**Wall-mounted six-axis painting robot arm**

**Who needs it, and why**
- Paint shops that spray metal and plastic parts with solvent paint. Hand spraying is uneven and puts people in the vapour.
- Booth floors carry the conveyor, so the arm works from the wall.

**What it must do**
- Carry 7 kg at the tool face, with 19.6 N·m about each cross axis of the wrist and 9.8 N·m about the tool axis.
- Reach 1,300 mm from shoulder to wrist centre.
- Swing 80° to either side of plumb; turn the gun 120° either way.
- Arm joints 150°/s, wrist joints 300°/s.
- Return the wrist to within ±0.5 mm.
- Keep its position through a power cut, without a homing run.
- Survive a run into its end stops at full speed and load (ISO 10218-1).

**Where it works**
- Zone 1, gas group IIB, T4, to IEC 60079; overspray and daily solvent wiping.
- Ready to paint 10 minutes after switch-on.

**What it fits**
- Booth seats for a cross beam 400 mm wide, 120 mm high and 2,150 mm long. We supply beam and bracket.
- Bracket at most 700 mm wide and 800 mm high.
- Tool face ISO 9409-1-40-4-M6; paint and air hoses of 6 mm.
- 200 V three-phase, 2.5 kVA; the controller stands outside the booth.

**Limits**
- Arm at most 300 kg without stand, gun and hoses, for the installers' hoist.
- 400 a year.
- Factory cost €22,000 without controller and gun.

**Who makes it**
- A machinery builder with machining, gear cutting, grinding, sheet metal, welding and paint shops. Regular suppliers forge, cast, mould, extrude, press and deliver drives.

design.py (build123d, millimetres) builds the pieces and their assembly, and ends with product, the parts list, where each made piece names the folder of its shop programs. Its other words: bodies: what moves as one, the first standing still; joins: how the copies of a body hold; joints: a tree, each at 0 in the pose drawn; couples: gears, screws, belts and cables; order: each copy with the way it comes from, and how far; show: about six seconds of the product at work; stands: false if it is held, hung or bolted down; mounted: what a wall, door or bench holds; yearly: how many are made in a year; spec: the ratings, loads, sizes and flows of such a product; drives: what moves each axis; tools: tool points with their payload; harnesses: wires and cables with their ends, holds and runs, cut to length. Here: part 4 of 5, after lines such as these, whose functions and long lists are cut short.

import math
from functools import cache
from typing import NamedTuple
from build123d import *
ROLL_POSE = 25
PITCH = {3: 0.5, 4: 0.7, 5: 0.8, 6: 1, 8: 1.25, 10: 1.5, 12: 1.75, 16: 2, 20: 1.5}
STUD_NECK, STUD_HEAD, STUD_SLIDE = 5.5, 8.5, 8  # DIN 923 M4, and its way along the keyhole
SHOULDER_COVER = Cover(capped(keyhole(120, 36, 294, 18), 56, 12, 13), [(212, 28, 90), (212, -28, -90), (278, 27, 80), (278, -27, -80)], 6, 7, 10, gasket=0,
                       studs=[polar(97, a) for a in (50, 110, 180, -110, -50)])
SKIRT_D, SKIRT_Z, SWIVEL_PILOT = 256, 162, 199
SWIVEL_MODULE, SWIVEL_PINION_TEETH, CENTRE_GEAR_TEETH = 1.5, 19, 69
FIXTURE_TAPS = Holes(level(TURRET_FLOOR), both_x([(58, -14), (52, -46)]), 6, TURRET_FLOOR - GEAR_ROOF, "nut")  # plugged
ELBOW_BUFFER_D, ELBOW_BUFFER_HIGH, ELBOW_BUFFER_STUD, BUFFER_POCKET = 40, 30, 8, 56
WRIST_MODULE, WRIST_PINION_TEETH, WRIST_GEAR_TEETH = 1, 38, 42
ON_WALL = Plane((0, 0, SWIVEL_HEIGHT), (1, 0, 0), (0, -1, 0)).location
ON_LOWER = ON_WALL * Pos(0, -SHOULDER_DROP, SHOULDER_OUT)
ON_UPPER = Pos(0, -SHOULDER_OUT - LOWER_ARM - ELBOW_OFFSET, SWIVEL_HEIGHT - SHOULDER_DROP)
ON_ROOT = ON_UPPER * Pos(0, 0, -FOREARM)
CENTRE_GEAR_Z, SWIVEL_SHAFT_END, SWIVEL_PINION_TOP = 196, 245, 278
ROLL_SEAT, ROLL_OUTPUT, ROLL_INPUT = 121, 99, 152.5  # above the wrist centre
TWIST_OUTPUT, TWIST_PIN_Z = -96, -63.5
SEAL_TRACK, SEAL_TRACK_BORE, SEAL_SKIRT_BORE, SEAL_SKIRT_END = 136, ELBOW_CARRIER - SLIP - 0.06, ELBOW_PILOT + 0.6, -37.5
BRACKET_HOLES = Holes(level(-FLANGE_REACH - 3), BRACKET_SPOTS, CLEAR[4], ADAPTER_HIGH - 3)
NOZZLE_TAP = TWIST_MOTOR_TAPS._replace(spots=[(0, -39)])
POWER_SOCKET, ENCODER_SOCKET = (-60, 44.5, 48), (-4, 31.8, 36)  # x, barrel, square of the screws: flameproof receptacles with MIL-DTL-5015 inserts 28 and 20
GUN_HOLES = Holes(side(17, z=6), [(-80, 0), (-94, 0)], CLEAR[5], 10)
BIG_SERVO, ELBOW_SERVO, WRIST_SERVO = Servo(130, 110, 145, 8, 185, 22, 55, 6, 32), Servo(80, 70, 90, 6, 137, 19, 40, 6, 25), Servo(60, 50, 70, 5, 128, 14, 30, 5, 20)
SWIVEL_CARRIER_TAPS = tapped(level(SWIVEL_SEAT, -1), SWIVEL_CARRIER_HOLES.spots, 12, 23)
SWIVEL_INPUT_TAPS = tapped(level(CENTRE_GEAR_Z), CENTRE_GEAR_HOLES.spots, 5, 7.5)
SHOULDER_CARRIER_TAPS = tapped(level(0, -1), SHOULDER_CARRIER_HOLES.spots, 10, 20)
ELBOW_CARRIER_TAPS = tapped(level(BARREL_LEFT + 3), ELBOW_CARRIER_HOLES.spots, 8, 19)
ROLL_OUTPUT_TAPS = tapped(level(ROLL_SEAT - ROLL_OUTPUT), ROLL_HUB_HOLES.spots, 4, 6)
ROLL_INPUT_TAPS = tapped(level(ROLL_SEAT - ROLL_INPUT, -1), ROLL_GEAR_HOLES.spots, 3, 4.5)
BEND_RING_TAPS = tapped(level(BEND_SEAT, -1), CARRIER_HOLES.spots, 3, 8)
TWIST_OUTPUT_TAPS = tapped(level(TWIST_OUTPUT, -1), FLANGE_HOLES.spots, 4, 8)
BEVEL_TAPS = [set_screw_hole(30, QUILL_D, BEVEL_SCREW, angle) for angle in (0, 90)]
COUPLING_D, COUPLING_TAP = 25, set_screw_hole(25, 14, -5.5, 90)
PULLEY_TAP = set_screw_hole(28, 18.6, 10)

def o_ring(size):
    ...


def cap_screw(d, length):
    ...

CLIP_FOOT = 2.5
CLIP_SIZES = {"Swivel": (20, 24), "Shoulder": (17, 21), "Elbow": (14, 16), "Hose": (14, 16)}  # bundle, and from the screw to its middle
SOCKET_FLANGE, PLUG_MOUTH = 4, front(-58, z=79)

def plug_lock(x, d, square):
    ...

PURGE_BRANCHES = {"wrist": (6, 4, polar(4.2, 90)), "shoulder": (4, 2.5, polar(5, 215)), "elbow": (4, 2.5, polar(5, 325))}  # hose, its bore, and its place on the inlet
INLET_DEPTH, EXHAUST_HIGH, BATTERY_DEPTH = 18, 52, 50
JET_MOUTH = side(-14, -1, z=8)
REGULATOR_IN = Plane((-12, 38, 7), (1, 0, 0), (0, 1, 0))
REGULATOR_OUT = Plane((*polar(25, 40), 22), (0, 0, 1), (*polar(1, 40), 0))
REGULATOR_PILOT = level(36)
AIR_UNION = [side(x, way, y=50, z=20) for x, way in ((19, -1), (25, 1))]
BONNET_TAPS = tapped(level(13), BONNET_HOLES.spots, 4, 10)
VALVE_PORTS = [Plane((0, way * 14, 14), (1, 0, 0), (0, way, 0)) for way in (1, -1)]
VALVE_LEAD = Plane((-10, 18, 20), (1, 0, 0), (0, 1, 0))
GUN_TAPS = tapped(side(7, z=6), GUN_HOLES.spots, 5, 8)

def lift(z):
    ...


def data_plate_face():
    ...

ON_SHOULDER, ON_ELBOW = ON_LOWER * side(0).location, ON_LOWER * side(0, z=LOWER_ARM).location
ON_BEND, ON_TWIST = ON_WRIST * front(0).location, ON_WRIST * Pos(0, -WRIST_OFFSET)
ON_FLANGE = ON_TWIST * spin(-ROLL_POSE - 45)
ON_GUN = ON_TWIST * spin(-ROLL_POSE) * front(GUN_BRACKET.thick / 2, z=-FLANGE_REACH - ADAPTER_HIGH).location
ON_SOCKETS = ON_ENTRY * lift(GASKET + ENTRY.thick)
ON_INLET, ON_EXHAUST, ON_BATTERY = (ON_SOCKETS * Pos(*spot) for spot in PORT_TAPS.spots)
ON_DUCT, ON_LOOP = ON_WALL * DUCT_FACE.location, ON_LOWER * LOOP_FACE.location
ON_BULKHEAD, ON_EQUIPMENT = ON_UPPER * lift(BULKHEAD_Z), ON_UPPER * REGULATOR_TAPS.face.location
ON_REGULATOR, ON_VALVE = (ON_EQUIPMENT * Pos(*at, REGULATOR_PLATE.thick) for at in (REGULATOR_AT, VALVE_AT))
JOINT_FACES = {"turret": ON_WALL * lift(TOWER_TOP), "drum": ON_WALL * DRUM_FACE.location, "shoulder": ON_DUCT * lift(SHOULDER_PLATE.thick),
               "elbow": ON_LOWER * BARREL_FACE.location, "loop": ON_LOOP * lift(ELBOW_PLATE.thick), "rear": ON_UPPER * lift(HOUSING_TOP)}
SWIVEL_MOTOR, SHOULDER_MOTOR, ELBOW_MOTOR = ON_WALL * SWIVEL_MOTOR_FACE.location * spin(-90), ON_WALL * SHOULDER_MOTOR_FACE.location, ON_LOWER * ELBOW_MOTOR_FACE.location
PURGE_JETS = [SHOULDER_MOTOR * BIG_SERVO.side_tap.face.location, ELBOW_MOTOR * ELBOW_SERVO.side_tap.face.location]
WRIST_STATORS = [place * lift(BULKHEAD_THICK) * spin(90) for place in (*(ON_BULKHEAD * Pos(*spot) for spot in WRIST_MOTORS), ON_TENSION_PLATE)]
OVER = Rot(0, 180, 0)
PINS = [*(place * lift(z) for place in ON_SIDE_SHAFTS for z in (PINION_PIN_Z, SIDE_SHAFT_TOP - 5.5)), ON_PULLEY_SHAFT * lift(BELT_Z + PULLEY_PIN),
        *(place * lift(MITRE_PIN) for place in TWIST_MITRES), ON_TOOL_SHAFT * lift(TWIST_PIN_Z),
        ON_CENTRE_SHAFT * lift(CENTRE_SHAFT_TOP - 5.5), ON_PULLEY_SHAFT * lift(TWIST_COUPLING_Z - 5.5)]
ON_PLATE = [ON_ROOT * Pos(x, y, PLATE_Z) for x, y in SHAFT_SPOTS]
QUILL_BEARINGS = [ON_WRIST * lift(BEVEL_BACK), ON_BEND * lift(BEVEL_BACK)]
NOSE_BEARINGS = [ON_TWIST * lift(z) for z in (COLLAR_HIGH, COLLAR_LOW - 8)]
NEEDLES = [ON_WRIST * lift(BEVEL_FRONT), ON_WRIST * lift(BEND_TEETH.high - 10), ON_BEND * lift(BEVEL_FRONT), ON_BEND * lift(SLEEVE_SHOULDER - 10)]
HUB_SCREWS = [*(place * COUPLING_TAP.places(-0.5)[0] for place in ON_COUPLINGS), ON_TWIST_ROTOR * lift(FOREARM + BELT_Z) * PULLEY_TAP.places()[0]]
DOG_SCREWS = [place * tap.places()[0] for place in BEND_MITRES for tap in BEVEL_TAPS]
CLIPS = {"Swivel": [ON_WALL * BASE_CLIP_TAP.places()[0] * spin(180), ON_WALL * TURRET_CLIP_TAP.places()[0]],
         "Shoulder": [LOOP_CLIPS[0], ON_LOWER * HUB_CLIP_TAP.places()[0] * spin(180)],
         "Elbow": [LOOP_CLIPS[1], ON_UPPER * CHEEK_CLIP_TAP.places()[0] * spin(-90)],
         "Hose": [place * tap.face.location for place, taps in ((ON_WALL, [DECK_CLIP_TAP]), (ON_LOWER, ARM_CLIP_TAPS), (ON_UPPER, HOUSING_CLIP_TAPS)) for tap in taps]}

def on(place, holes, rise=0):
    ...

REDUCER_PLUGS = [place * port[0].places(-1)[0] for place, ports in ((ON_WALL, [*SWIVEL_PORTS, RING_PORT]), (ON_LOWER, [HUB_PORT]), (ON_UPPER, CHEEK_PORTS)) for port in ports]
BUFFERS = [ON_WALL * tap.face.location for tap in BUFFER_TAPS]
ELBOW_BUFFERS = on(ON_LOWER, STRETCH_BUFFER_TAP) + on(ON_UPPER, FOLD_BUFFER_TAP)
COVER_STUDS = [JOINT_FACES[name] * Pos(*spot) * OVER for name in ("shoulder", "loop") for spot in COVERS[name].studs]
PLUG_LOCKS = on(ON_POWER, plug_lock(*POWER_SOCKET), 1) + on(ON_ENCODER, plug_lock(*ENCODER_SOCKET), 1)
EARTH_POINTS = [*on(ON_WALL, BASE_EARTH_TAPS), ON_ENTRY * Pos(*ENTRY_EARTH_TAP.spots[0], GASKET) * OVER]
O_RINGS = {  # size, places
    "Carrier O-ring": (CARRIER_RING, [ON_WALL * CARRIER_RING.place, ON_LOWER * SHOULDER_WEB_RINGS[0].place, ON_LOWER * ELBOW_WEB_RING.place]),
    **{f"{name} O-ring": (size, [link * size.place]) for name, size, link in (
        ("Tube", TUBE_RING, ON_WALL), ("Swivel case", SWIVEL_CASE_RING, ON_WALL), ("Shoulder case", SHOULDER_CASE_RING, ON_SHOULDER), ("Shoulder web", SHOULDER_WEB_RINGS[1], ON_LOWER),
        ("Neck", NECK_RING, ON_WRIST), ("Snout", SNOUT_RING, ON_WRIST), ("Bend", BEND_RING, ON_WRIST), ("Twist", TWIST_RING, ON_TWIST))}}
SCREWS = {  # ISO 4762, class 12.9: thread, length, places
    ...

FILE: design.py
    "Bracket screw": (4, 16, on(ON_FLANGE, BRACKET_HOLES)),
    "Gun screw": (5, 16, on(ON_GUN, GUN_HOLES)),
}


def screws(name):
    d, length, places = SCREWS[name]
    return each(places, cap_screw(d, length))


def o_rings(name):
    size, places = O_RINGS[name]
    return each(places, o_ring(size))


def each(places, piece):
    return [place * piece for place in places]


# ---------------------------------------------------------------- pieces, bodies, joints and order of assembly
def point(place, *at):
    return [round(v, 3) for v in (place * Pos(*at or (0, 0, 0))).position]


def way(place, *direction):
    return [round(b - a, 5) for a, b in zip(place.position, (place * Pos(*direction or (0, 0, 1))).position)]


def copies(*names):
    """Copies by name: a piece alone is its first copy, a set of screws is all of them."""
    return [copy for name in names for copy in ([name] if name[-1].isdigit() else [f"{name}-{k + 1}" for k in range(len(SCREWS[name][2]) if name in SCREWS else 1)])]


def several(name, first, last):
    return [f"{name}-{k}" for k in range(first, last + 1)]


def female(*taps):
    return [{"male": False, "d": tap.d, "pitch": PITCH[tap.d], "from": point(place), "to": point(place, 0, 0, -tap.depth)} for tap in taps for place in tap.places()]


def male(d, length):
    return [{"male": True, "d": d, "pitch": PITCH[d], "from": [0, 0, 0], "to": [0, 0, -length]}]


def bought(name, grams, material="alloy steel", finish="bright steel", **more):
    return {"bought": name, "grams": grams, "material": material, "finish": finish, **more}


BLUE, STAND_BLUE = "#1259d6 paint", "#14478f paint"
MADE = [  # material, finish, pieces
    ("mild steel S235", STAND_BLUE, ["Beam", "Bracket foot", "Bracket upright", "Bracket cheek"]),
    ("ductile iron", BLUE, ["Base", "Turret"]),
    ("aluminium A356", BLUE, ["Lower arm", "Upper arm", "Wrist housing", "Wrist nose", "Turret cap", "Shoulder drum", "Shoulder cable cover",
                              "Elbow motor cover", "Elbow cable cover", "Rear cap"]),
    ("mild steel S235", BLUE, ["Base hatch", "Entry plate"]),
    ("stainless steel 304", BLUE, ["Shoulder cable plate", "Elbow cable plate"]),  # bare and greased where the V-rings run
    ("aluminium 6061-T6", BLUE, ["Root ring", "Bend carrier", "Gun adapter"]),
    ("steel C45", BLUE, ["Roll hub", "Tool flange"]),
    ("aluminium 6061-T6", "aluminium", ["Bulkhead", "Bearing plate", "Tension plate", "Bend bearing holder", "Twist bearing holder"]),
    ("wear steel 450 HB", "blackened steel", ["Shoulder bolt ring", "Elbow bolt ring"]),
    ("steel C45", "blackened steel", ["Cable tube"]),
    ("alloy steel 42CrMo4", "blackened steel", ["Stop post"]),  # quenched and tempered
    ("mild steel S235", "blackened steel", ["Gun bracket", "Bearing retainer"]),
    ("alloy steel 42CrMo4", "bright steel", ["Centre gear", "Swivel pinion", "Roll gear", "Wrist pinion", "Bend tube", "Bend sleeve", "Side shaft", "Tool shaft"]),
    ("bearing steel 100Cr6", "bright steel", ["Centre shaft", "Cross shaft"]),
    ("stainless steel 304", "stainless steel", ["Regulator plate", "Data plate"]),
    ("rubber FKM", "black rubber", ["Hatch gasket", "Entry gasket", "Turret cap gasket", "Drum gasket", "Rear cap gasket"]),
    ("FR4", "green", ["Encoder board"]),
    ("steel C45", "bright steel", ["Elbow seal sleeve", "Pulley shaft"])]
MAIN_MOTOR = "AC servo motor 200 V 1.8 kW, 8.6 N m, 4000 rpm at most, flange 130, with key, shaft seal, 24 V brake of 19.6 N m and absolute encoder with an intrinsically safe backup input"
MID_MOTOR = "AC servo motor 200 V 750 W, 2.4 N m, 6000 rpm at most, flange 80, with shaft seal, 24 V brake of 3.8 N m and absolute encoder with an intrinsically safe backup input"
SMALL_MOTOR = "AC servo motor 200 V 400 W, 1.27 N m, 6000 rpm at most, flange 60, with 24 V brake of 1.27 N m and absolute encoder with an intrinsically safe backup input"
SWIVEL_UNIT = "cycloidal reducer, hollow, size 100C, 36.75 to 1, 980 N m, with main bearings and output oil seal"
SHOULDER_UNIT = "cycloidal reducer, size 100N, 121 to 1, 1000 N m, with main bearings"
ELBOW_UNIT = "cycloidal reducer, size 42N, 141 to 1, 412 N m, with main bearings"
ROLL_UNIT = "strain wave reducer, hollow unit 20, 50 to 1, 25 N m, bore 21, output spigot 62 h7 x 4"
BEND_UNIT = "strain wave reducer, flat unit 20 with crossed roller bearing, 80 to 1, 24 N m"
TWIST_UNIT = "strain wave reducer, flat unit 17 with crossed roller bearing and output seal, 50 to 1, 11 N m"
REGULATOR = "paint pressure regulator, air piloted, 0 to 6 bar, with compression fittings"
POWER_CONNECTOR, ENCODER_CONNECTOR = (f"flameproof circular connector Ex db IIB T4, {size}: potted flange receptacle with its seal, and angled plug with barrier gland"
                                      for size in ("37 pins, 500 V 13 A", "17 pins"))
RUBBER = dict(material="rubber FKM", finish="black rubber")
PIECES = {
    **{name: {"folder": name.lower().replace(" ", "_"), "material": material, "finish": finish} for material, finish, names in MADE for name in names},
    **{name: {"bought": f"ISO4762 M{d}x{length}", "finish": "blackened steel"} for name, (d, length, _) in SCREWS.items()},
    "Main motor": bought(MAIN_MOTOR, 6800, finish="black paint", threads=female(BIG_SERVO.side_tap)), "Main rotor": bought(MAIN_MOTOR, 2200, threads=female(BIG_SERVO.end_tap)),
    "Elbow motor": bought(MID_MOTOR, 2200, finish="black paint", threads=female(ELBOW_SERVO.side_tap)), "Elbow rotor": bought(MID_MOTOR, 700, threads=female(ELBOW_SERVO.end_tap)),
    "Wrist motor": bought(SMALL_MOTOR, 1350, finish="black paint"), "Wrist rotor": bought(SMALL_MOTOR, 350),
    "Swivel reducer case": bought(SWIVEL_UNIT, 7400, finish="grey steel"),
    "Swivel reducer carrier": bought(SWIVEL_UNIT, 11600, threads=female(SWIVEL_CARRIER_TAPS)),
    "Swivel reducer input": bought(SWIVEL_UNIT, 500, threads=female(SWIVEL_INPUT_TAPS)),
    "Shoulder reducer case": bought(SHOULDER_UNIT, 3600, finish="grey steel"),
    "Shoulder reducer carrier": bought(SHOULDER_UNIT, 8100, threads=female(SHOULDER_CARRIER_TAPS)),
    "Shoulder reducer input": bought(SHOULDER_UNIT, 350),
    "Elbow reducer case": bought(ELBOW_UNIT, 1800, finish="grey steel"),
    "Elbow reducer carrier": bought(ELBOW_UNIT, 4500, threads=female(ELBOW_CARRIER_TAPS)),
    "Elbow reducer input": bought(ELBOW_UNIT, 190),
    "Roll reducer housing": bought(ROLL_UNIT, 938, finish="grey steel"),
    "Roll reducer output": bought(ROLL_UNIT, 276, threads=female(ROLL_OUTPUT_TAPS)),
    "Roll reducer input": bought(ROLL_UNIT, 120, threads=female(ROLL_INPUT_TAPS)),
    "Bend reducer ring": bought(BEND_UNIT, 250, threads=female(BEND_RING_TAPS)),
    "Bend reducer flange": bought(BEND_UNIT, 190, finish="grey steel"), "Bend wave generator": bought(BEND_UNIT, 80),
    "Twist reducer housing": bought(TWIST_UNIT, 240, finish=BLUE),
    "Twist reducer output": bought(TWIST_UNIT, 140, threads=female(TWIST_OUTPUT_TAPS)), "Twist wave generator": bought(TWIST_UNIT, 80),
    "Bend mitre gear": bought("mitre gear, module 1.5, 30 teeth, case-hardened, bore 20", 70, threads=female(*BEVEL_TAPS)),
    "Twist mitre gear": bought("mitre gear, module 1, 20 teeth, case-hardened, bore 10, cross-drilled", 13),
    "Coupling motor hub": bought("jaw coupling hub 25, bore 14 with keyway", 13, "aluminium", "aluminium", threads=female(COUPLING_TAP)),
    "Coupling shaft hub": bought("jaw coupling hub 25, bore 10, cross-drilled", 15, "aluminium", "aluminium"),
    "Coupling spider": bought("preloaded spider of a backlash-free jaw coupling 25, polyurethane 98 Shore A", 4, "TPU", "red plastic"),
    # clearance C3, for the play that the tight seats take up
    **{f"{name} bearing {part}": {"bought": f"deep groove ball bearing {size}-2RS C3", "material": "bearing steel", "finish": "bright steel"}
       for name, size in (("Shaft", 6800), ("Quill", 6804), ("Sleeve", 6803), ("Nose", 6000)) for part in ("inner", "outer")},
    **{f"Top bearing {part}": bought("double-row angular contact ball bearing 3800-2RS C3, 10 x 19 x 7", 4, "bearing steel") for part in ("inner", "outer")},
    "Motor pulley": bought("timing pulley HTD 3M, 34 teeth, for a 9 mm belt, bore 14 with keyway", 28, "aluminium", "aluminium", threads=female(PULLEY_TAP)),
    "Shaft pulley": bought("timing pulley HTD 3M, 34 teeth, for a 9 mm belt, flanged, bore 10, cross-drilled", 29, "aluminium", "aluminium"),
    "Twist belt": bought("timing belt round-tooth 3 mm, 9 wide, endless, 225 long, 75 teeth, antistatic", 4.4, "rubber", "black rubber", flexible=True),
    "Pinion bearing": bought("drawn cup needle bearing HK3512, 35 x 42 x 12", 27, "bearing steel"),
    "Shaft circlip": bought("shaft circlip DIN 471 10 x 1, groove 9.6 x 1.1", 0.4, "spring steel", "blackened steel", flexible=True),
    "Tube circlip": bought("shaft circlip DIN 471 20 x 1.2, groove 19 x 1.3", 1.3, "spring steel", "blackened steel", flexible=True),
    "Quill snap ring": bought("snap ring for bores SB 32 x 1.2, groove 33 x 1.3", 1.5, "spring steel", "blackened steel", flexible=True),
    "Shaft shim": bought("shim ring DIN 988 10 x 16, chosen from 0.7 to 1.1", 0.9, "steel"),
    "Bearing shim": bought("shim ring 22 x 26, chosen from 0.3 to 0.6", 0.5, "steel"),
    "Tension washer": {"bought": "ISO7089 M5"},
    "Plate dowel": bought("hardened dowel pin ISO 8734 6 m6 x 28", 6),  # shut in by the bearing retainer
    "Needle bearing": bought("drawn cup needle bearing HK1010, 10 x 14 x 10", 4, "bearing steel"),
    "Thrust washer": bought("thrust washer 10 x 18 x 1, PTFE-lined bronze", 1.5, "phosphor bronze", "bronze"),
    "Spring pin": bought("slotted spring pin ISO 8752 3 x 16", 0.6, "spring steel", "blackened steel"),
    "Flange dowel": bought("hardened dowel pin ISO 8734 6 m6 x 8", 1.8),
    "Hub set screw": {"bought": "ISO4026 M4x5"}, "Grease plug": {"bought": "ISO4026 M6x6"}, "Reducer plug": {"bought": "ISO4026 M10x10"},
    "Dog screw": bought("dog-point set screw ISO 4028 M4x6", 0.4, finish="blackened steel", threads=male(4, 4.9)),
    "Side shaft seal": bought("rotary shaft seal 12 x 22 x 7, type A, FKM", 4, **RUBBER),
    "Centre shaft seal": bought("rotary shaft seal 10 x 22 x 7, type A, FKM", 4, **RUBBER),
    "Bend seal": bought("rotary shaft seal 90 x 95 x 4, springless, FKM, made to order", 5, **RUBBER),
    "Tube seal": bought("rotary shaft seal 50 x 72 x 8, type A, FKM", 37, **RUBBER),
    "Shoulder lip seal": bought("rotary shaft seal 160 x 185 x 10, type A, FKM", 110, **RUBBER),
    "Roll seal": bought("rotary shaft seal 80 x 100 x 7, type A, FKM", 36, **RUBBER),
    "Shoulder face seal": bought("V-ring lip seal VL-220, free bore 198, FKM", 35, **RUBBER),
    "Elbow face seal": bought("V-ring lip seal VL-160, free bore 144, FKM", 26, **RUBBER),
    "Elbow inner seal": bought(f"rotary shaft seal {SEAL_TRACK} x 170 x 8, type A, FKM, made to order", 95, **RUBBER),
    **{name: {"bought": f"ORING {size.bore}x{size.cord}", **RUBBER} for name, (size, _) in O_RINGS.items()},
    **{f"{name} cover cord": bought(f"sealing cord 3 x 2.5 of closed-cell FKM sponge, joined to a ring of {length}", length / 200, "foam", "black rubber")
       for name, length in (("Shoulder", 1105), ("Elbow", 820), ("Loop", 925))},
    "Cover stud": bought("slotted shoulder screw DIN 923 M4, shoulder 3.15, chamfered under the head", 2, "stainless steel 303", "stainless steel", threads=male(4, 5)),
    "Stop sleeve": bought("urethane tube 96 x 35, 90 Shore A, cut to length", 290, "TPU", "black rubber"),
    "Lug buffer": bought("urethane buffer rail 40 x 25, 95 Shore A, bonded to a 4 mm steel strip, cut to 84 and drilled", 195, "TPU", "black rubber"),
    "Arm buffer": bought("urethane buffer rail 30 x 25, 95 Shore A, bonded to a 4 mm steel strip, cut to 84 and drilled", 145, "TPU", "black rubber"),
    "Elbow buffer": bought("urethane stop buffer 40 x 30, 95 Shore A, with stud M8", 65, "TPU", "black rubber", threads=male(ELBOW_BUFFER_STUD, 12)),
    "Eye bolt": bought("lifting eye bolt M10, grade 8, 400 kg in any direction", 110, "alloy steel", "zinc steel", threads=male(10, 15)),
    "Access plug": bought("slotted screw plug M20x1.5", 35, "steel", BLUE, threads=male(20, 9)),
    "Power socket": bought(POWER_CONNECTOR, 190, "aluminium", "aluminium"), "Encoder socket": bought(ENCODER_CONNECTOR, 100, "aluminium", "aluminium"),
    "Power plug": bought(POWER_CONNECTOR, 380, "aluminium", "aluminium", threads=female(plug_lock(*POWER_SOCKET))),
    "Encoder plug": bought(ENCODER_CONNECTOR, 190, "aluminium", "aluminium", threads=female(plug_lock(*ENCODER_SOCKET))),
    "Plug lock screw": {"bought": "ISO4026 M4x5"},
    "Purge inlet": bought("bulkhead push-in distributor M20x1.5 for purge air, 10 mm to one 6 and two 4 mm hoses", 60, "brass", "nickel", threads=male(20, 7)),
    "Purge exhaust": bought("purge exhaust unit M20x1.5 to IEC 60079-2: relief valve opening at 3 kPa, spark arrester, flow and pressure switches 8 V 3 mA, with leads", 140,
                            "aluminium", "aluminium", threads=male(20, 7)),
    "Purge nozzle": bought("push-in fitting M5 for 6 mm purge hose, bore 2.4", 6, "brass", "nickel", threads=male(5, 6)),
    "Purge jet": bought("air jet 1.5, push-in for 4 mm hose, on a swivelling stud M5", 5, "brass", "nickel", threads=male(5, 5)),
    "Battery": bought("intrinsically safe battery Ex ia IIB T4: lithium cell 3.6 V ER14505 potted with a 100 ohm limiting resistor and a protection fuse, 40 mA at most, "
                      "in a sealed panel holder M20x1.5 with a screw cap, with leads", 38, "ABS", "black plastic", threads=male(20, 7)),
    **{f"{name} clip": bought(f"cushioned steel cable clamp {d} mm, M6", 12, "steel", "zinc steel") for name, (d, _) in CLIP_SIZES.items()},
    "Regulator body": bought(REGULATOR, 380, "stainless steel 304", "stainless steel", threads=female(BONNET_TAPS)),
    "Regulator bonnet": bought(REGULATOR, 120, "aluminium", "black paint"),
    "Trigger valve": bought("3/2 solenoid valve 24 V 0.5 W, intrinsically safe, 6 mm ports, with leads", 60, "aluminium", "black paint"),
    "Spray gun": bought("automatic air spray gun, nozzle 1.2, with compression fittings", 290, "aluminium", "#1e86d8 paint", threads=female(GUN_TAPS)),
}
for painted in ("Turret cap screw", "Drum screw", "Shoulder cover screw", "Elbow cover screw", "Loop cover screw", "Rear cap screw", "Neck screw", "Twist case screw", "Adapter screw"):
    PIECES[painted]["finish"] = BLUE
for bright in ("Bonnet screw", "Regulator screw", "Regulator plate screw", "Valve screw"):
    PIECES[bright]["finish"] = "stainless steel"

SWIVEL_PLUGS = [f"Grease plug-{k + 3}" for k in range(len(FIXTURE_TAPS.spots))]
SHOULDER_STUDS, LOOP_STUDS = several("Cover stud", 1, len(SHOULDER_COVER.studs)), several("Cover stud", len(SHOULDER_COVER.studs) + 1, len(COVER_STUDS))
BODIES = {
    "base": copies("Base"),
    "turret": copies("Turret", "Swivel reducer case", "Swivel case bolt", "Tube seal", "Pinion bearing", "Data plate", "Eye bolt-1", "Eye bolt-2", "Main motor-1", "Main motor-2",
                     "Swivel motor screw", "Shoulder motor screw", "Turret cap", "Turret cap gasket", "Turret cap screw", "Shoulder drum", "Drum gasket", "Drum screw",
                     "Shoulder cable plate", "Shoulder plate screw", "Shoulder cable cover", "Shoulder cover screw", "Shoulder reducer case", "Shoulder case bolt",
                     "Swivel clip-2", "Shoulder clip-1", "Clip screw-2", "Loop clip screw-1", "Hose clip-1", "Clip screw-5", *SWIVEL_PLUGS, *several("Reducer plug", 1, 3),
                     "Stop post-3", "Stop sleeve", "Post bolt-3", "Lug buffer", "Arm buffer", "Buffer screw", "Purge jet-1",
                     "Swivel case O-ring", "Shoulder case O-ring", "Shoulder cover cord", *SHOULDER_STUDS),
    "lower arm": copies("Lower arm", "Shoulder reducer carrier", "Shoulder bolt ring", "Shoulder carrier bolt", "Shoulder lip seal", "Shoulder face seal", "Reducer plug-4",
                        "Elbow motor", "Elbow motor screw", "Elbow reducer carrier", "Elbow bolt ring", "Elbow carrier bolt", "Elbow motor cover", "Elbow cover screw",
                        "Elbow cable plate", "Elbow plate screw", "Elbow cable cover", "Loop cover screw", "Shoulder clip-2", "Elbow clip-1", "Clip screw-3", "Loop clip screw-2",
                        "Hose clip-2", "Hose clip-3", "Clip screw-6", "Clip screw-7", "Purge jet-2", "Elbow seal sleeve", "Shoulder web O-ring", *several("Carrier O-ring", 2, 3),
                        "Elbow cover cord", "Loop cover cord", *LOOP_STUDS, "Elbow buffer-1"),
    "upper arm": copies("Upper arm", "Elbow reducer case", "Elbow case bolt", "Elbow inner seal", "Elbow face seal", "Access plug", "Rear cap", "Rear cap gasket", "Rear cap screw",
                        "Bulkhead", "Bulkhead screw", *several("Wrist motor", 1, 3), "Wrist motor screw", "Twist motor screw", "Tension plate", "Tension screw",
                        *several("Tension washer", 1, 4), "Twist belt", "Top bearing outer", "Bearing plate", "Bearing retainer", "Bearing plate screw", *several("Plate dowel", 1, 2),
                        *several("Side shaft seal", 1, 2), "Centre shaft seal", *several("Shaft bearing outer", 1, 5), "Root ring", "Root ring screw", "Roll seal",
                        "Roll reducer housing", "Roll case screw", "Regulator plate", "Regulator plate screw", "Regulator body", "Regulator bonnet", "Bonnet screw", "Regulator screw",
                        "Trigger valve", "Valve screw", "Elbow clip-2", "Clip screw-4", "Hose clip-4", "Hose clip-5", "Clip screw-8", "Clip screw-9", "Purge nozzle",
                        *several("Grease plug", 7, 8), *several("Reducer plug", 5, 6), "Elbow buffer-2"),
    "wrist": copies("Wrist housing", "Neck screw", "Roll hub", "Roll hub screw", "Roll reducer output", "Quill bearing outer-1", "Quill bearing outer-2", "Bend carrier", "Bend seal",
                    "Carrier screw", "Bend reducer ring", "Bend ring screw", "Grease plug-1", "Neck O-ring", "Snout O-ring", "Quill snap ring"),
    "nose": copies("Wrist nose", "Bend reducer flange", "Bend flange screw", "Bend bearing holder", "Sleeve bearing outer", "Twist bearing holder", *several("Nose bearing outer", 1, 2),
                   *several("Bearing shim", 1, 2), "Twist reducer housing", "Twist case screw", "Grease plug-2", "Bend O-ring", "Twist O-ring"),
    "flange": copies("Tool flange", "Flange screw", "Flange dowel", "Twist reducer output", "Gun adapter", "Adapter screw", "Gun bracket", "Bracket screw", "Spray gun", "Gun screw"),
    "swivel input": copies("Swivel reducer input", "Centre gear", "Centre gear screw"),
    "swivel rotor": copies("Main rotor-1", "Swivel pinion", "Input gear screw-3"),
    "shoulder rotor": copies("Main rotor-2", "Shoulder reducer input", "Input gear screw-1"),
    "elbow rotor": copies("Elbow rotor", "Elbow reducer input", "Input gear screw-2"),
    **{body: [*(f"{name}-{k}" for name in ("Wrist rotor", "Coupling motor hub", "Hub set screw", "Coupling spider", "Coupling shaft hub", "Side shaft", "Wrist pinion", "Shaft circlip")),
              *several("Shaft bearing inner", 2 * k - 1, 2 * k), *several("Spring pin", 2 * k - 1, 2 * k)] for k, body in ((1, "roll rotor"), (2, "bend rotor"))},
    "roll input": copies("Roll reducer input", "Roll gear", "Roll gear screw"),
    "bend tube": copies("Bend tube", "Needle bearing-1", "Needle bearing-2", "Tube circlip", "Quill bearing inner-1", "Bend mitre gear-1", "Dog screw-1", "Dog screw-2"),
    "bend input": copies("Bend sleeve", "Needle bearing-3", "Needle bearing-4", "Quill bearing inner-2", "Sleeve bearing inner", "Bend mitre gear-2", "Dog screw-3", "Dog screw-4",
                         "Bend wave generator", "Wave generator screw"),
    "twist rotor": copies("Wrist rotor-3", "Motor pulley", "Hub set screw-3"),
    "centre shaft": copies("Centre shaft", "Shaft pulley", "Twist mitre gear-1", "Spring pin-5", "Spring pin-6", "Shaft bearing inner-5", "Top bearing inner", "Shaft circlip-3",
                           "Thrust washer-1", "Thrust washer-4", "Shaft shim-2", "Pulley shaft", "Coupling spider-3", *several("Coupling shaft hub", 3, 4), *several("Spring pin", 11, 12)),
    "cross shaft": copies("Cross shaft", "Twist mitre gear-2", "Twist mitre gear-3", "Spring pin-7", "Spring pin-8", "Thrust washer-2", "Thrust washer-3", "Shaft shim-1"),
    "twist input": copies("Tool shaft", "Twist mitre gear-4", "Spring pin-9", "Spring pin-10", *several("Nose bearing inner", 1, 2), "Twist wave generator"),
}
PINNED = [("Wrist pinion-1", "Side shaft-1"), ("Coupling shaft hub-1", "Side shaft-1"), ("Wrist pinion-2", "Side shaft-2"), ("Coupling shaft hub-2", "Side shaft-2"),
          ("Shaft pulley", "Pulley shaft"), ("Twist mitre gear-1", "Centre shaft"), ("Twist mitre gear-2", "Cross shaft"), ("Twist mitre gear-3", "Cross shaft"),
          ("Twist mitre gear-4", "Tool shaft"), ("Twist wave generator", "Tool shaft"), ("Coupling shaft hub-3", "Centre shaft"), ("Coupling shaft hub-4", "Pulley shaft")]
PRESSED = [  # seals, spiders and spring pins are sold oversize and drawn as fitted
    ("Tube seal", "Turret"), ("Shoulder lip seal", "Lower arm"), ("Shoulder face seal", "Lower arm"), ("Elbow inner seal", "Upper arm"), ("Elbow face seal", "Upper arm"),
    ("Roll seal", "Root ring"), ("Bend seal", "Bend carrier"), ("Stop sleeve", "Stop post-3"), ("Pinion bearing", "Turret"), ("Elbow seal sleeve", "Elbow reducer carrier"),
    *((piece, "Bearing plate") for piece in (*several("Shaft bearing outer", 1, 4), *several("Side shaft seal", 1, 2), "Centre shaft seal")),
    *zip(several("Shaft bearing inner", 1, 5), ["Side shaft-1"] * 2 + ["Side shaft-2"] * 2 + ["Centre shaft"]),
    ("Top bearing outer", "Bulkhead"), ("Top bearing inner", "Pulley shaft"), ("Plate dowel-1", "Upper arm"), ("Plate dowel-2", "Upper arm"),
    ("Bend bearing holder", "Wrist nose"), ("Sleeve bearing outer", "Bend bearing holder"), ("Sleeve bearing inner", "Bend sleeve"),
    ("Twist bearing holder", "Wrist nose"), ("Nose bearing outer-2", "Twist bearing holder"), ("Nose bearing inner-2", "Tool shaft"),
    ("Quill bearing outer-1", "Roll hub"), ("Quill bearing outer-2", "Bend carrier"), ("Quill bearing inner-1", "Bend tube"), ("Quill bearing inner-2", "Bend sleeve"),
    *((f"Coupling spider-{k}", f"Coupling {hub} hub-{k}") for k in (1, 2) for hub in ("motor", "shaft")), *(("Coupling spider-3", f"Coupling shaft hub-{k}") for k in (3, 4)),
    ("Nose bearing outer", "Wrist nose"), ("Nose bearing inner", "Tool shaft"), ("Flange dowel", "Tool flange"),
    *((f"Needle bearing-{k + 1}", seat) for k, seat in enumerate(["Bend tube"] * 2 + ["Bend sleeve"] * 2)),
    *((f"Spring pin-{k + 1}", piece) for k, pair in enumerate(PINNED) for piece in pair)]
WELDED = [("Bracket foot", "Beam"), ("Bracket upright", "Bracket foot"), *((f"Bracket cheek-{k}", plate) for k in (1, 2) for plate in ("Bracket foot", "Bracket upright"))]  # MIG fillets
# A film of non-setting sealant lies under the tails of the cable plates, the bearing plate, the root ring and the motors, undrawn
GLUED = [("Data plate", "Turret"), ("Shoulder cover cord", "Shoulder cable cover"), ("Elbow cover cord", "Elbow motor cover"), ("Loop cover cord", "Elbow cable cover")]
CLIPPED = [*zip(several("Shaft circlip", 1, 3), ("Side shaft-1", "Side shaft-2", "Centre shaft")), ("Tube circlip", "Bend tube"), ("Quill snap ring", "Roll hub")]
JOINS = [[*copies(*pair), join] for join, pairs in (("press", PRESSED), ("weld", WELDED), ("glue", GLUED), ("snap", CLIPPED)) for pair in pairs]


def hinge(name, parent, place, moves=None, travel=None):
    return {"name": name, "type": "hinge", "on": parent, "moves": moves or name, "at": point(place), "axis": way(place), **({"range": travel} if travel else {})}


JOINTS = [
    hinge("swivel", "base", ON_WALL * lift(SKIRT_Z), "turret", [-90, 90]),  # the range on a wall
    hinge("shoulder", "turret", ON_SHOULDER, "lower arm", [-66, 108]),
    hinge("elbow", "lower arm", ON_ELBOW * OVER, "upper arm", [-84, 100]),
    hinge("roll", "upper arm", ON_ROOT * OVER, "wrist", [ROLL_POSE - 200, ROLL_POSE + 200]),
    hinge("bend", "wrist", ON_BEND, "nose", [-150, 150]),
    hinge("twist", "nose", ON_TWIST * lift(TWIST_OUTPUT) * OVER, "flange", [-400, 400]),
    hinge("swivel input", "turret", ON_WALL * lift(CENTRE_GEAR_Z)), hinge("swivel rotor", "turret", SWIVEL_MOTOR),
    hinge("shoulder rotor", "turret", SHOULDER_MOTOR), hinge("elbow rotor", "lower arm", ELBOW_MOTOR),
    *(hinge(f"{axis} rotor", "upper arm", place) for axis, place in zip(("roll", "bend", "twist"), WRIST_STATORS)),
    hinge("roll input", "upper arm", ON_ROOT * lift(ROLL_SEAT)), hinge("bend tube", "wrist", QUILL_BEARINGS[0]), hinge("bend input", "wrist", QUILL_BEARINGS[1]),
    hinge("centre shaft", "upper arm", ON_PLATE[2]), hinge("cross shaft", "wrist", NEEDLES[2]), hinge("twist input", "nose", NOSE_BEARINGS[0])]

# The controller's interference zones for this booth and this gun, which hold in jogging too. The arm meets the beam at 120 of the shoulder,
# and at 101 when swivelled by 60 to 70. From 145 of bend the gun meets the regulator, and the flange would pinch the hoses against the root ring.
ZONES = [*({"joint": "shoulder", "range": [-66, 97], "while": {"swivel": span}} for span in ([-90, -35], [35, 90])), {"joint": "bend", "range": [-140, 140]}]


def couple(follows, drive, ratio, *between, **more):
    return {"follows": follows, "drive": drive, "ratio": ratio, "between": copies(*between), **more}


COUPLES = [
    couple("swivel input", "swivel", -36.75, "Swivel reducer input", "Swivel reducer carrier", unit=True),
    couple("swivel rotor", "swivel input", -CENTRE_GEAR_TEETH / SWIVEL_PINION_TEETH, "Swivel pinion", "Centre gear"),
    couple("shoulder rotor", "shoulder", 121, "Shoulder reducer input", "Shoulder reducer carrier", unit=True),
    couple("elbow rotor", "elbow", 140, "Elbow reducer input", "Elbow reducer case", unit=True),
    couple("roll input", "roll", 50, "Roll reducer input", "Roll reducer output", unit=True),
    couple("roll rotor", "roll input", -WRIST_GEAR_TEETH / WRIST_PINION_TEETH, "Wrist pinion-1", "Roll gear"),
    couple("bend input", "bend", -80, "Bend wave generator", "Bend reducer flange", unit=True),
    couple("bend tube", "bend input", -1, "Bend mitre gear-1", "Bend mitre gear-2"),
    couple("bend rotor", "bend tube", -WRIST_GEAR_TEETH / WRIST_PINION_TEETH, "Wrist pinion-2", "Bend tube"),
    couple("twist input", "twist", 50, "Twist wave generator", "Twist reducer output", unit=True),
    couple("cross shaft", "twist input", -1, "Twist mitre gear-3", "Twist mitre gear-4"),
    couple("centre shaft", "cross shaft", -1, "Twist mitre gear-1", "Twist mitre gear-2"),
    {"follows": "twist rotor", "drive": "centre shaft", "between": copies("Motor pulley", "Shaft pulley"), "belt": "Twist belt-1"}]
# Each rating is the lesser of the reducer's and of motor torque x ratio x efficiency; the amplifiers limit the current to the peak.
DRIVES = [  # the twist motor turns with roll as well as with bend
    {"joint": joint, "by": copies(*by), "rated": rated, "peak": peak, "speed": speed, "brake": True, **more} for joint, by, rated, peak, speed, more in (
        ("swivel", ("Main motor-1", "Main rotor-1"), 975, 2400, 180, {}), ("shoulder", ("Main motor-2", "Main rotor-2"), 885, 2200, 180, {}),
        ("elbow", ("Elbow motor", "Elbow rotor"), 285, 850, 180, {}), ("roll", ("Wrist motor-1", "Wrist rotor-1"), 25, 56, 350, {}),
        ("bend", ("Wrist motor-2", "Wrist rotor-2"), 24, 51, 400, {"with": "roll"}), ("twist", ("Wrist motor-3", "Wrist rotor-3"), 11, 23, 500, {"with": "bend"}))]

OUT, BACK, RIGHT, LEFT, ABOVE, BELOW = [0, -1, 0], [0, 1, 0], [1, 0, 0], [-1, 0, 0], [0, 0, 1], [0, 0, -1]
NOSEWARD, INWARD = way(ON_BEND), way(ON_BEND * OVER)


def first(*names):
    return {"put": copies(*names)}


def put(source, travel, *names):
    return {"put": [names[0]] if names[0][0] == "@" else copies(*names), "from": source, "travel": travel}


def drive_in(name):
    _, length, places = SCREWS[name]
    return put(way(places[0]), length + 2, name)


def group(name, source, travel, *steps):
    """Built on the bench, then fitted."""
    return [{"group": name, "steps": list(steps)}, put(source, travel, "@" + name)]


def pin(k):
    return put(way(PINS[k - 1], 0, -1, 0), 24, f"Spring pin-{k}")


def sunk(name, places, *numbers):
    """Set screws, plugs and jets, each along its own axis."""
    return [put(way(places[k - 1]), 12 if "plug" in name else 8, f"{name}-{k}") for k in numbers]


def bearing(source, travel, name, k=1):
    return put(source, travel, f"{name} bearing inner-{k}", f"{name} bearing outer-{k}")


def clip(source, travel, name, k):
    return [put(source, travel, name), put(source, travel, f"Clip screw-{k}")]


def close(source, travel, *pieces):
    return [*(put(source, travel, piece) for piece in pieces[:-1]), drive_in(pieces[-1])]


def hook_on(name, cover, cord, studs):
    """The studs drop through their plate, and the cover is slid home, away from its tail."""
    return [{"group": f"{name} cover", "steps": [first(cover), put(RIGHT, 5, cord), put(RIGHT, 8, *studs)]},
            {"put": [f"@{name} cover"], "path": [way(JOINT_FACES[name], STUD_SLIDE, 0, 0), [-40, 0, 0]]}]


def wrist_motor(k, hub, *more):
    return group(f"wrist motor {k}", ABOVE, 120, first(f"Wrist motor-{k}", f"Wrist rotor-{k}"), put(BELOW, 25, hub), *sunk("Hub set screw", HUB_SCREWS, k), *more)


def side_shaft(k):
    return group(f"side shaft {k}", BELOW, 450, first(f"Side shaft-{k}"), bearing(BELOW, 36, "Shaft", 2 * k), bearing(BELOW, 36, "Shaft", 2 * k - 1), put(BELOW, 26, f"Shaft circlip-{k}"))


def shaft_ends(k):
    return [put(BELOW, 25, f"Wrist pinion-{k}"), pin(2 * k - 1), put(ABOVE, 15, f"Coupling shaft hub-{k}"), pin(2 * k), put(ABOVE, 15, f"Coupling spider-{k}")]


ORDER = [
    first("Base"), put(OUT, 15, "Stop post-1", "Stop post-2"), put(OUT, 75, "Post bolt-1", "Post bolt-2"), put(OUT, 10, "Carrier O-ring-1"),
    *group("turret", OUT, 60, first("Turret"), put(BACK, 80, "Tube seal"), put(OUT, 230, "Pinion bearing"),
           *group("swivel reducer", BACK, 60, first("Swivel reducer case", "Swivel reducer carrier", "Swivel reducer input"), put(OUT, 30, "Swivel case O-ring"),
                  put(OUT, 10, "Centre gear"), drive_in("Centre gear screw")),
           drive_in("Swivel case bolt"), put(BACK, 15, "Stop post-3"), put(BACK, 75, "Post bolt-3"), put(BACK, 45, "Stop sleeve"),
           put(OUT, 230, *SWIVEL_PLUGS), *sunk("Reducer plug", REDUCER_PLUGS, 1, 2, 3), put(OUT, 20, "Eye bolt-1"), put(LEFT, 20, "Eye bolt-2"),
           put(way(BUFFERS[0]), 18, "Lug buffer"), put(way(BUFFERS[0]), 16, *several("Buffer screw", 3, 4)),
           put(way(BUFFERS[1]), 15, "Arm buffer"), put(way(BUFFERS[1]), 16, *several("Buffer screw", 1, 2)), put(way(ON_WALL * data_plate_face().location), 5, "Data plate")),
    drive_in("Swivel carrier bolt"), *group("cable tube", BACK, 240, first("Cable tube"), put(OUT, 135, "Tube O-ring")), drive_in("Tube screw"),
    put(BACK, 80, "Encoder board"), drive_in("Board screw"), put(BACK, 12, "Earth screw-1", "Earth screw-2"),
    *group("swivel motor", OUT, 280, first("Main motor-1", "Main rotor-1"), put(BACK, 40, "Swivel pinion"), put(BACK, 65, "Input gear screw-3")),
    drive_in("Swivel motor screw"),
    *group("shoulder reducer", LEFT, 40, first("Shoulder reducer case", "Shoulder reducer carrier"), put(RIGHT, 25, "Shoulder case O-ring")), drive_in("Shoulder case bolt"),
    *group("shoulder motor", RIGHT, 150, first("Main motor-2", "Main rotor-2"), *sunk("Purge jet", PURGE_JETS, 1),
           put(LEFT, 50, "Shoulder reducer input"), put(LEFT, 45, "Input gear screw-1")),
    drive_in("Shoulder motor screw"),
    *group("lower arm", LEFT, 70, first("Lower arm"), put(RIGHT, 60, "Carrier O-ring-2", "Shoulder web O-ring"), put(RIGHT, 45, "Shoulder lip seal"),
           put(LEFT, 10, "Shoulder face seal"), put(LEFT, 10, "Carrier O-ring-3"), *sunk("Reducer plug", REDUCER_PLUGS, 4), put(way(ELBOW_BUFFERS[0]), 35, "Elbow buffer-1")),
    put(LEFT, 75, "Shoulder bolt ring"), drive_in("Shoulder carrier bolt"), put(LEFT, 10, "Shoulder cable plate"), drive_in("Shoulder plate screw"),
    # The seal's sleeve is pressed on the bench, with the carrier on three posts that reach through the case, so that the main bearings stay unloaded.
    *group("upper arm", LEFT, 140, first("Upper arm"),
           *group("elbow reducer", RIGHT, 80, first("Elbow reducer carrier", "Elbow reducer case"), put(RIGHT, 20, "Elbow seal sleeve")),
           drive_in("Elbow case bolt"), put(RIGHT, 30, "Elbow inner seal"), put(LEFT, 10, "Elbow face seal"), *sunk("Reducer plug", REDUCER_PLUGS, 5, 6),
           put(RIGHT, 10, "Grease plug-7", "Grease plug-8"), put(BELOW, 85, "Plate dowel-1", "Plate dowel-2"), put(way(ELBOW_BUFFERS[1]), 15, "Elbow buffer-2")),
    put(RIGHT, 105, "Elbow bolt ring"), drive_in("Elbow carrier bolt"),
    *group("elbow motor", RIGHT, 180, first("Elbow motor", "Elbow rotor"), *sunk("Purge jet", PURGE_JETS, 2),
           put(LEFT, 35, "Elbow reducer input"), put(LEFT, 48, "Input gear screw-2")), drive_in("Elbow motor screw"),
    put(LEFT, 10, "Elbow cable plate"), drive_in("Elbow plate screw"),
    *group("drive shafts", BELOW, 550, first("Bearing plate"), put(ABOVE, 10, "Side shaft seal-1", "Side shaft seal-2", "Centre shaft seal"), *side_shaft(1), *side_shaft(2),
           *group("centre shaft", BELOW, 490, first("Centre shaft"), put(BELOW, 175, "Shaft circlip-3"), bearing(ABOVE, 490, "Shaft", 5)),
           put(BELOW, 175, "Bearing retainer"), *shaft_ends(1), *shaft_ends(2), put(ABOVE, 15, "Coupling shaft hub-3"), pin(11), put(ABOVE, 15, "Coupling spider-3")),
    drive_in("Bearing plate screw"),
    # The belt is meshed and tightened on the bench. For service the bulkhead lifts off its three couplings with the motors on it.
    *group("bulkhead", ABOVE, 125, first("Bulkhead"), put(ABOVE, 8, "Purge nozzle"), bearing(BELOW, 10, "Top"),
           *group("pulley shaft", BELOW, 12, first("Pulley shaft"), put(BELOW, 38, "Shaft pulley"), pin(5), put(BELOW, 15, "Coupling shaft hub-4"), pin(12)),
           *wrist_motor(3, "Motor pulley", put(BELOW, 35, "Tension plate"), drive_in("Twist motor screw")),
           put(BELOW, 50, "Twist belt"), put(ABOVE, 60, *several("Tension washer", 1, 4)), drive_in("Tension screw")),
    drive_in("Bulkhead screw"),
    *wrist_motor(1, "Coupling motor hub-1"), *wrist_motor(2, "Coupling motor hub-2"), drive_in("Wrist motor screw"),
    put(BELOW, 175, "Shaft shim-2"), put(BELOW, 175, "Thrust washer-4"),
    *group("bend tube", BELOW, 175, first("Bend tube"), put(BELOW, 12, "Needle bearing-1"), put(ABOVE, 12, "Needle bearing-2")),
    *group("root ring", BELOW, 165, first("Root ring"), put(BELOW, 55, "Roll reducer housing", "Roll reducer output", "Roll reducer input"), drive_in("Roll case screw"),
           put(ABOVE, 10, "Roll gear"), drive_in("Roll gear screw"), put(BELOW, 10, "Roll seal")),
    drive_in("Root ring screw"), put(BELOW, 40, "Tube circlip"), *group("roll hub", BELOW, 110, first("Roll hub"), put(BELOW, 60, "Neck O-ring")),
    drive_in("Roll hub screw"), bearing(BELOW, 40, "Quill"), put(BELOW, 30, "Quill snap ring"),
    put(BELOW, 30, "Bend mitre gear-1"), *sunk("Dog screw", DOG_SCREWS, 1, 2), put(BELOW, 16, "Thrust washer-1"), put(BELOW, 16, "Twist mitre gear-1"), pin(6),
    put(BELOW, 95, "Wrist housing"), put(BELOW, 150, "Neck screw"), put(NOSEWARD, 10, "Snout O-ring"),
    *group("nose", NOSEWARD, 40, first("Wrist nose"), put(INWARD, 20, "Bend bearing holder"), put(INWARD, 20, "Bearing shim-1"), put(INWARD, 10, "Bend O-ring"),
           put(INWARD, 15, "Bend reducer flange", "Bend reducer ring"), drive_in("Bend flange screw"),
           *group("bend input", INWARD, 45, first("Bend sleeve"), put(INWARD, 12, "Needle bearing-3"), put(NOSEWARD, 17, "Needle bearing-4"), bearing(INWARD, 22, "Quill", 2),
                  put(NOSEWARD, 20, "Bend wave generator"), drive_in("Wave generator screw"), bearing(NOSEWARD, 8, "Sleeve"), put(INWARD, 65, "Cross shaft"),
                  put(NOSEWARD, 16, "Thrust washer-3"), put(NOSEWARD, 16, "Shaft shim-1"), put(NOSEWARD, 16, "Twist mitre gear-3"), pin(8)),
           *group("bend carrier", INWARD, 55, first("Bend carrier"), put(NOSEWARD, 6, "Bend seal")), drive_in("Bend ring screw"),
           put(INWARD, 30, "Bend mitre gear-2"), *sunk("Dog screw", DOG_SCREWS, 3, 4), put(INWARD, 16, "Thrust washer-2"), put(INWARD, 16, "Twist mitre gear-2"), pin(7),
           *group("twist unit", BELOW, 80, first("Tool shaft"), bearing(ABOVE, 36, "Nose"), bearing(BELOW, 36, "Nose", 2), put(ABOVE, 16, "Twist mitre gear-4"), pin(9),
                  put(BELOW, 26, "Bearing shim-2"), put(BELOW, 36, "Twist bearing holder"),
                  put(BELOW, 25, "Twist reducer housing", "Twist reducer output", "Twist wave generator"), pin(10), put(ABOVE, 70, "Twist O-ring")),
           drive_in("Twist case screw"), put(BELOW, 10, "Tool flange"), drive_in("Flange screw")),
    drive_in("Carrier screw"), put(INWARD, 10, "Grease plug-1"), put(NOSEWARD, 10, "Grease plug-2"), put(OUT, 12, "Access plug"),
    put(ABOVE, 10, "Entry gasket"),

    *group("entry plate", ABOVE, 55, first("Entry plate"), put(ABOVE, 20, "Power socket", "Encoder socket", "Purge inlet"), drive_in("Socket screw"),
           put(ABOVE, 55, "Battery"), put(ABOVE, 10, "Purge exhaust"), put(BELOW, 12, "Earth screw-3")),
    drive_in("Entry screw"),
    # the harness is laid here, and its clamps are closed round it
    *clip(BACK, 70, "Swivel clip-1", 1), *clip(OUT, 200, "Swivel clip-2", 2), *clip(LEFT, 30, "Elbow clip-2", 4),
    {"put": ["Shoulder clip-2"], "path": [[-5, 0, 0], [0, 40, 0], [-60, 0, 0]]}, put(LEFT, 20, "Clip screw-3"),
    put(LEFT, 20, "Shoulder clip-1", "Elbow clip-1"), put(LEFT, 20, "Loop clip screw"),
    *close(BACK, 20, "Hatch gasket", "Base hatch", "Hatch screw"), *close(OUT, 50, "Turret cap gasket", "Turret cap", "Turret cap screw"),
    *close(RIGHT, 150, "Drum gasket", "Shoulder drum", "Drum screw"),
    *hook_on("shoulder", "Shoulder cable cover", "Shoulder cover cord", SHOULDER_STUDS), drive_in("Shoulder cover screw"),
    *group("elbow cover", RIGHT, 50, first("Elbow motor cover"), put(LEFT, 5, "Elbow cover cord")), drive_in("Elbow cover screw"),
    *hook_on("loop", "Elbow cable cover", "Loop cover cord", LOOP_STUDS), drive_in("Loop cover screw"),
    *close(ABOVE, 140, "Rear cap gasket", "Rear cap", "Rear cap screw"),
    # on site it is the robot that is hoisted to the stand
    *group("stand", BACK, 300, first("Beam"), put(ABOVE, 20, "Bracket foot"), put(ABOVE, 20, "Bracket upright"), put(RIGHT, 20, "Bracket cheek-1"), put(LEFT, 20, "Bracket cheek-2")),
    *({"put": copies("Anchor bolt")[k::2], "path": [[0, -110, 0], [x, 0, 0]]} for k, x in enumerate((200, -200))),
    put(ABOVE, 30, "Power plug", "Encoder plug"), *sunk("Plug lock screw", PLUG_LOCKS, 1, 2),
    put(OUT, 10, "Regulator plate"), drive_in("Regulator plate screw"), put(OUT, 10, "Regulator body"), drive_in("Regulator screw"),
    put(OUT, 10, "Regulator bonnet"), drive_in("Bonnet screw"), put(OUT, 10, "Trigger valve"), drive_in("Valve screw"),
    put(BELOW, 10, "Flange dowel"),
    *group("gun bracket", BELOW, 10, first("Gun adapter"), put(BELOW, 10, "Gun bracket"), drive_in("Bracket screw")), drive_in("Adapter screw"),
    put(LEFT, 10, "Spray gun"), drive_in("Gun screw"),
    *clip(OUT, 20, "Hose clip-1", 5), *(step for k in range(2, 6) for step in clip(LEFT, 20, f"Hose clip-{k}", k + 4))]


# ---------------------------------------------------------------- wiring
# The controller stands in its own cabinet, with the fuses of every rail: its six servo amplifiers, brake outputs and stop circuit reach the arm through two flameproof connectors.
#   200 V three-phase, amplifiers 1 to 6 -> power socket -> U, V, W, PE of each motor: 11 A (swivel, shoulder), 4.4 A (elbow), 2.6 A (wrist)
#   24 V, brake outputs 1 to 6 -> power socket -> each brake: 0.8 A (swivel, shoulder), 0.4 A (elbow), 0.3 A (wrist); a stop cuts both rails
#   5 V 0.7 A and six serial pairs -> encoder socket -> encoder board -> a screened cable to each encoder, its screen crimped in with GND at the board
#   3.6 V battery, limited to 40 mA and 40 mW inside its potting -> three blocking diodes in series, a 50 mA fuse and 100 ohms on the encoder board
#     -> the turn counters of the encoders. It alone stays live without the purge, and is intrinsically safe to IEC 60079-11
#   protective earth -> power socket -> base, and from there by a bond of its own to the entry plate and the connectors' shells
#   24 V 0.02 A, the gun output through an intrinsically safe barrier -> two wires tied to the hoses -> the trigger valve's coil
#   8 V 3 mA, two intrinsically safe inputs -> the flow switch and the pressure switch of the purge exhaust
#   purge air -> inlet -> a hose to each blind end (wrist motors, elbow motor, shoulder drum), and back through the castings to the exhaust.
#     The power comes on once the flow switch has seen 70 l/min for 5 min. The supply then falls to 2 kPa, at which the exhaust's valve is shut;
#     under 0.5 kPa the pressure switch opens the stop circuit, which then cuts the 5 V as well
def encoder_nets(axis):
    return ["+5V", "GND", "VBAT", "GND", f"DATA{axis}_P", f"DATA{axis}_N"]


def socket_pins(x, count, pitch):
    """Solder cups in hexagonal rings on a socket's back."""
    cups = sorted(((pitch * (i + j / 2), pitch * j * math.sqrt(0.75)) for i in range(-3, 4) for j in range(-3, 4)), key=lambda cup: round(math.hypot(*cup), 3))
    return {"by": "solder", "at": point(ON_SOCKETS, x, 0, -12), "out": BELOW, "pins": {str(k + 1): point(ON_SOCKETS, x + u, v, -12) for k, (u, v) in enumerate(cups[:count])}}


def motor_plugs(axis, copy, place, servo):
    mouths, out = servo.sockets
    return {f"{name} {axis}": {"on": copy, "by": plug, "at": point(place, *mouth), "out": way(place, *out), "row": way(place, 1, 0, 0), "amps": amps, "keyed": "axis number on a sleeve"}
            for name, plug, amps, mouth in zip(("motor", "encoder"), ("Mini-Fit 2x3", "Micro-Fit 2x3"), (13, 2), mouths)}  # high-current contacts in the motor plugs


def clamped(name, k):
    place, (d, offset) = CLIPS[name][k - 1], CLIP_SIZES[name]
    return {"by": f"{name} clip-{k}", "after": f"{name} clip-{k}", "at": point(place, -offset, 0, d / 2 + CLIP_FOOT), "along": way(place, 0, 1, 0)}


def breakout(body, place, at, along):
    return {"body": body, "at": point(place, *at), "along": way(place, *along)}


def led(place, *spots):
    return [point(place, *spot) for spot in spots]


def tied(*via):
    return {"via": list(via), "cover": "white ties"}


def sleeved(*via):
    """Against the edges of a cable plate's windows."""
    return {"via": list(via), "cover": "braid"}


def earth_lug(k, out):
    return {"on": f"Earth screw-{k}", "by": "ring M6", "at": point(EARTH_POINTS[k - 1]), "out": out, "row": way(EARTH_POINTS[k - 1])}


def supply_cable(name, place, kind, d, amps):
    """It comes ready-made with its plug, and goes on over the bracket to the controller."""
    mouth = place * PLUG_MOUTH.location
    return {"name": f"{name} supply",
            "ends": {"plug": {"on": f"{name} plug-1", "by": "mould", "at": point(mouth), "out": BACK}, "controller": {"by": "open", "at": point(mouth, 0, 0, 130), "out": OUT}},
            "runs": [{"via": ["plug", 130, "controller"], "cover": "grey braid"}], "cables": [{"kind": kind, "d": d, "from": "controller", "to": "plug", "amps": amps}]}


def nipple(copy, place, length):
    return {"on": copy, "by": "fitting", "at": point(place, 0, 0, length), "out": way(place)}


AXES, PLUG_SIDES = range(1, 7), (("motor", 12), ("encoder", -12))
ENCODER_INLET = ["+5V", "GND", "+5V", "GND", *(net for axis in AXES for net in encoder_nets(axis)[4:])]
MOTORS = [  # copy, place, frame, wire, motor and brake current
    ("Main motor-1", SWIVEL_MOTOR, BIG_SERVO, "1.5 mm2", 11, 0.8), ("Main motor-2", SHOULDER_MOTOR, BIG_SERVO, "1.5 mm2", 11, 0.8),
    ("Elbow motor-1", ELBOW_MOTOR, ELBOW_SERVO, "AWG20", 4.4, 0.4), *((f"Wrist motor-{k + 1}", place, WRIST_SERVO, "AWG20", 2.6, 0.3) for k, place in enumerate(WRIST_STATORS))]
ARM_HARNESS = {
    "name": "Arm", "after": "Entry screw-1",  # sockets and purge inlet are connected on the bench and come in with the entry plate
    "ends": {
        "power": {"on": "Power socket-1", **socket_pins(POWER_SOCKET[0], 37, 5)},
        "earth": earth_lug(1, ABOVE),
        **{f"{name} air in": {"on": "Purge inlet-1", "by": "fitting", "after": "Purge inlet-1", "at": point(ON_INLET, *spot, -INLET_DEPTH), "out": BELOW}
           for name, (_, _, spot) in PURGE_BRANCHES.items()},
        "wrist air": nipple("Purge nozzle-1", ON_BULKHEAD * NOZZLE_TAP.places(2)[0], 14),
        **{f"{name} air": nipple(f"Purge jet-{k + 1}", PURGE_JETS[k] * JET_MOUTH.location, 0) for k, name in enumerate(("shoulder", "elbow"))},
        **{f"board {axis}": {"board": "Encoder board-1", "ref": f"J{axis}", "keyed": "axis number on a sleeve"} for axis in AXES},
        **{name: end for axis, motor in zip(AXES, MOTORS) for name, end in motor_plugs(axis, *motor[:3]).items()}},
    "holds": {
        "base": clamped("Swivel", 1), "turret": clamped("Swivel", 2), "duct": clamped("Shoulder", 1), "hub": clamped("Shoulder", 2),
        "loop": clamped("Elbow", 1), "cheek": clamped("Elbow", 2),
        "signals": breakout("base", ON_WALL, (-82, 62, 26), (0, 1, 0)), "arm": breakout("lower arm", ON_LOWER, (-10, 0, 440), (0, 0, 1)),
        "drum": breakout("turret", SHOULDER_MOTOR, (110, 0, 20), (0, 0, 1)), "barrel": breakout("lower arm", ELBOW_MOTOR, (136, 0, 14), (-1, 0, 0)),
        "wrist": breakout("upper arm", ON_UPPER, (-56, 52, 50), (0, 0, 1))},
    "runs": [
        tied("power", 155, "base"), ["earth", 140, *led(ON_WALL, (76, 160, 60)), "power"], *([f"{name} air in", 148, "base"] for name in PURGE_BRANCHES),
        *([f"board {axis}", 62 + 8 * axis, "signals"] for axis in AXES), tied("signals", 215, *led(ON_WALL, (-76, 110, 54), (-40, 156, 56)), "base"),
        ["base", 340, *led(ON_WALL, (0, 30, 58), (0, 0, 110), (0, 4, 220), (0, -8, 258)), "turret"],  # untied and greased, so that each cable twists by itself
        *(tied("turret", 275, *led(ON_WALL, (x / 2, -100, 290), (x, -60, 340), (x, -12, 380)), f"{end} 1") for end, x in PLUG_SIDES),
        tied("turret", 325, *led(ON_WALL, (40, -130, 275), (98, -170, 340)), "drum"), *(["drum", 130, f"{end} 2"] for end, _ in PLUG_SIDES),
        ["drum", 195, *led(SHOULDER_MOTOR, (84, 48, 100)), "shoulder air"],
        sleeved("turret", 560, *led(ON_WALL, (-8, -100, 290), (-24, -62, 350)), *led(ON_DUCT, (250, 0, -26), (234, -2, 8)), "duct"),
        sleeved("duct", 330, *led(ON_DUCT, (70, -10, 14), (0, -30, -14)), "hub"), tied("hub", 360, "arm"),
        tied("arm", 155, "barrel"), *(["barrel", 140, *led(ELBOW_MOTOR, (66, y, 30)), f"{end} 3"] for end, y in PLUG_SIDES), ["barrel", 165, "elbow air"],
        sleeved("arm", 240, *led(ON_LOOP, (206, 6, -60), (188, 4, -4)), "loop"), sleeved("loop", 170, *led(ON_LOOP, (50, 30, 10), (0, 52, -4)), "cheek"),
        tied("cheek", 185, *led(ON_UPPER, (-109, 140, -3), (-96, 88, -14), (-70, 54, -4)), "wrist"),
        ["wrist", 265, *led(ON_UPPER, (-36, 38, 108), (0, -4, 90), (0, -36, 30)), "wrist air"],
        *(["wrist", length, end] for end, length in {"motor 4": 140, "encoder 4": 170, "motor 5": 100, "encoder 5": 180, "motor 6": 110, "encoder 6": 168}.items())],
    "wires": [["PE", "power.37", "earth.1", "AWG14 green-yellow flex 600 V"],
              *([net, f"power.{6 * axis - 5 + k}", f"motor {axis}.{k + 1}", f"{size} PTFE flex 600 V", amps]
                for axis, (_, _, _, gauge, current, brake) in zip(AXES, MOTORS) for k, (net, size, amps) in enumerate((
                    (f"U{axis}", f"{gauge} red", current), (f"V{axis}", f"{gauge} white", current), (f"W{axis}", f"{gauge} blue", current),
                    ("PE", f"{gauge} green-yellow", 0), (f"BRAKE{axis}", "AWG24 yellow", brake), (f"BRAKE{axis}_0V", "AWG24 black", brake))))],
    "cables": [*({"kind": f"PU hose {d}x{bore}", "d": d, "from": f"{name} air in", "to": f"{name} air"} for name, (d, bore, _) in PURGE_BRANCHES.items()),
               *({"kind": "6x0.14 screened robot cable", "d": 5, "from": f"board {axis}", "to": f"encoder {axis}",
                  "cores": [[net, str(k + 1), str(k + 1), colour, 0.12] for k, (net, colour) in enumerate(zip(encoder_nets(axis), ("red", "black", "orange", "brown", "blue", "white")))]}
                 for axis in AXES)]}
LINES = {  # paint and air, outside the arm: hose, and where it ends
    "paint": ("white PTFE", nipple("Regulator body-1", ON_REGULATOR * REGULATOR_IN.location, 14)),
    "pilot": ("blue PU", nipple("Regulator bonnet-1", ON_REGULATOR * REGULATOR_PILOT.location, 14)),
    "air": ("white PU", nipple("Regulator body-1", ON_REGULATOR * AIR_UNION[0].location, 14)),
    "trigger": ("blue PU", nipple("Trigger valve-1", ON_VALVE * VALVE_PORTS[1].location, 12))}
HOSES = {
    "name": "Hoses",
    "ends": {**{f"{line} supply": {"by": "open", "at": point(ON_WALL, -266, 7 * k + 50, -60), "out": OUT} for k, line in enumerate(LINES)},
             **{line: end for line, (_, end) in LINES.items()},
             "gun output": {"by": "open", "at": point(ON_WALL, -273, 60, -60), "out": OUT},
             "coil": {"on": "Trigger valve-1", "by": "lead", "at": point(ON_VALVE * VALVE_LEAD.location), "out": ABOVE}},
    "holds": {**{f"clip {k}": clamped("Hose", k) for k in range(1, 6)}, "wall": breakout("base", ON_WALL, (-266, 60, 10), (0, 0, 1)),
              "forearm": breakout("upper arm", ON_UPPER, (-86, -42, -392), (0, 0, -1))},
    "runs": [
        *([f"{line} supply", 72, "wall"] for line in LINES), ["gun output", 72, "wall"],
        tied("wall", 645, *led(ON_WALL, (-315, 20, 200), (-230, 90, 330), (-135, 200, 350)), "clip 1"), tied("clip 1", 800, *led(ON_WALL, (-175, 10, 390), (-125, -100, 700)), "clip 2"),
        tied("clip 2", 295, *led(ON_LOWER, (-100, -100, 385)), "clip 3"), tied("clip 3", 765, *led(ON_UPPER, (-120, 380, 125), (-130, 120, 125)), "clip 4"),
        tied("clip 4", 76, "clip 5"), tied("clip 5", 236, "forearm"),
        ["forearm", 98, "paint"], ["forearm", 200, *led(ON_UPPER, (-65, -130, -470)), "pilot"], ["forearm", 112, "air"],
        ["forearm", 296, *led(ON_UPPER, (-78, -56, -540), (-20, -76, -576)), "trigger"],
        {"via": ["forearm", 200, *led(ON_UPPER, (-30, -48, -450), (14, -72, -476)), "coil"], "cover": "twisted"}],
    "wires": [["GUN", "gun output.1", "coil.1", "AWG24 red PTFE flex", 0.02], ["GUN_0V", "gun output.2", "coil.2", "AWG24 black PTFE flex", 0.02]],
    "cables": [{"kind": f"{hose} hose 6x4", "d": 6, "from": f"{line} supply", "to": line} for line, (hose, _) in LINES.items()]}
GUN_LINES = {  # hose, where it starts, its way to the first tie, and its length from the last tie to the gun
    "paint": ("white PTFE", nipple("Regulator bonnet-1", ON_REGULATOR * REGULATOR_OUT.location, 14), [130], 53),
    "air": ("blue PU", nipple("Regulator body-1", ON_REGULATOR * AIR_UNION[1].location, 14), [135], 49),
    "trigger": ("blue PU", nipple("Trigger valve-1", ON_VALVE * VALVE_PORTS[0].location, 12), [155, *led(ON_UPPER, (60, -86, -470))], 55)}
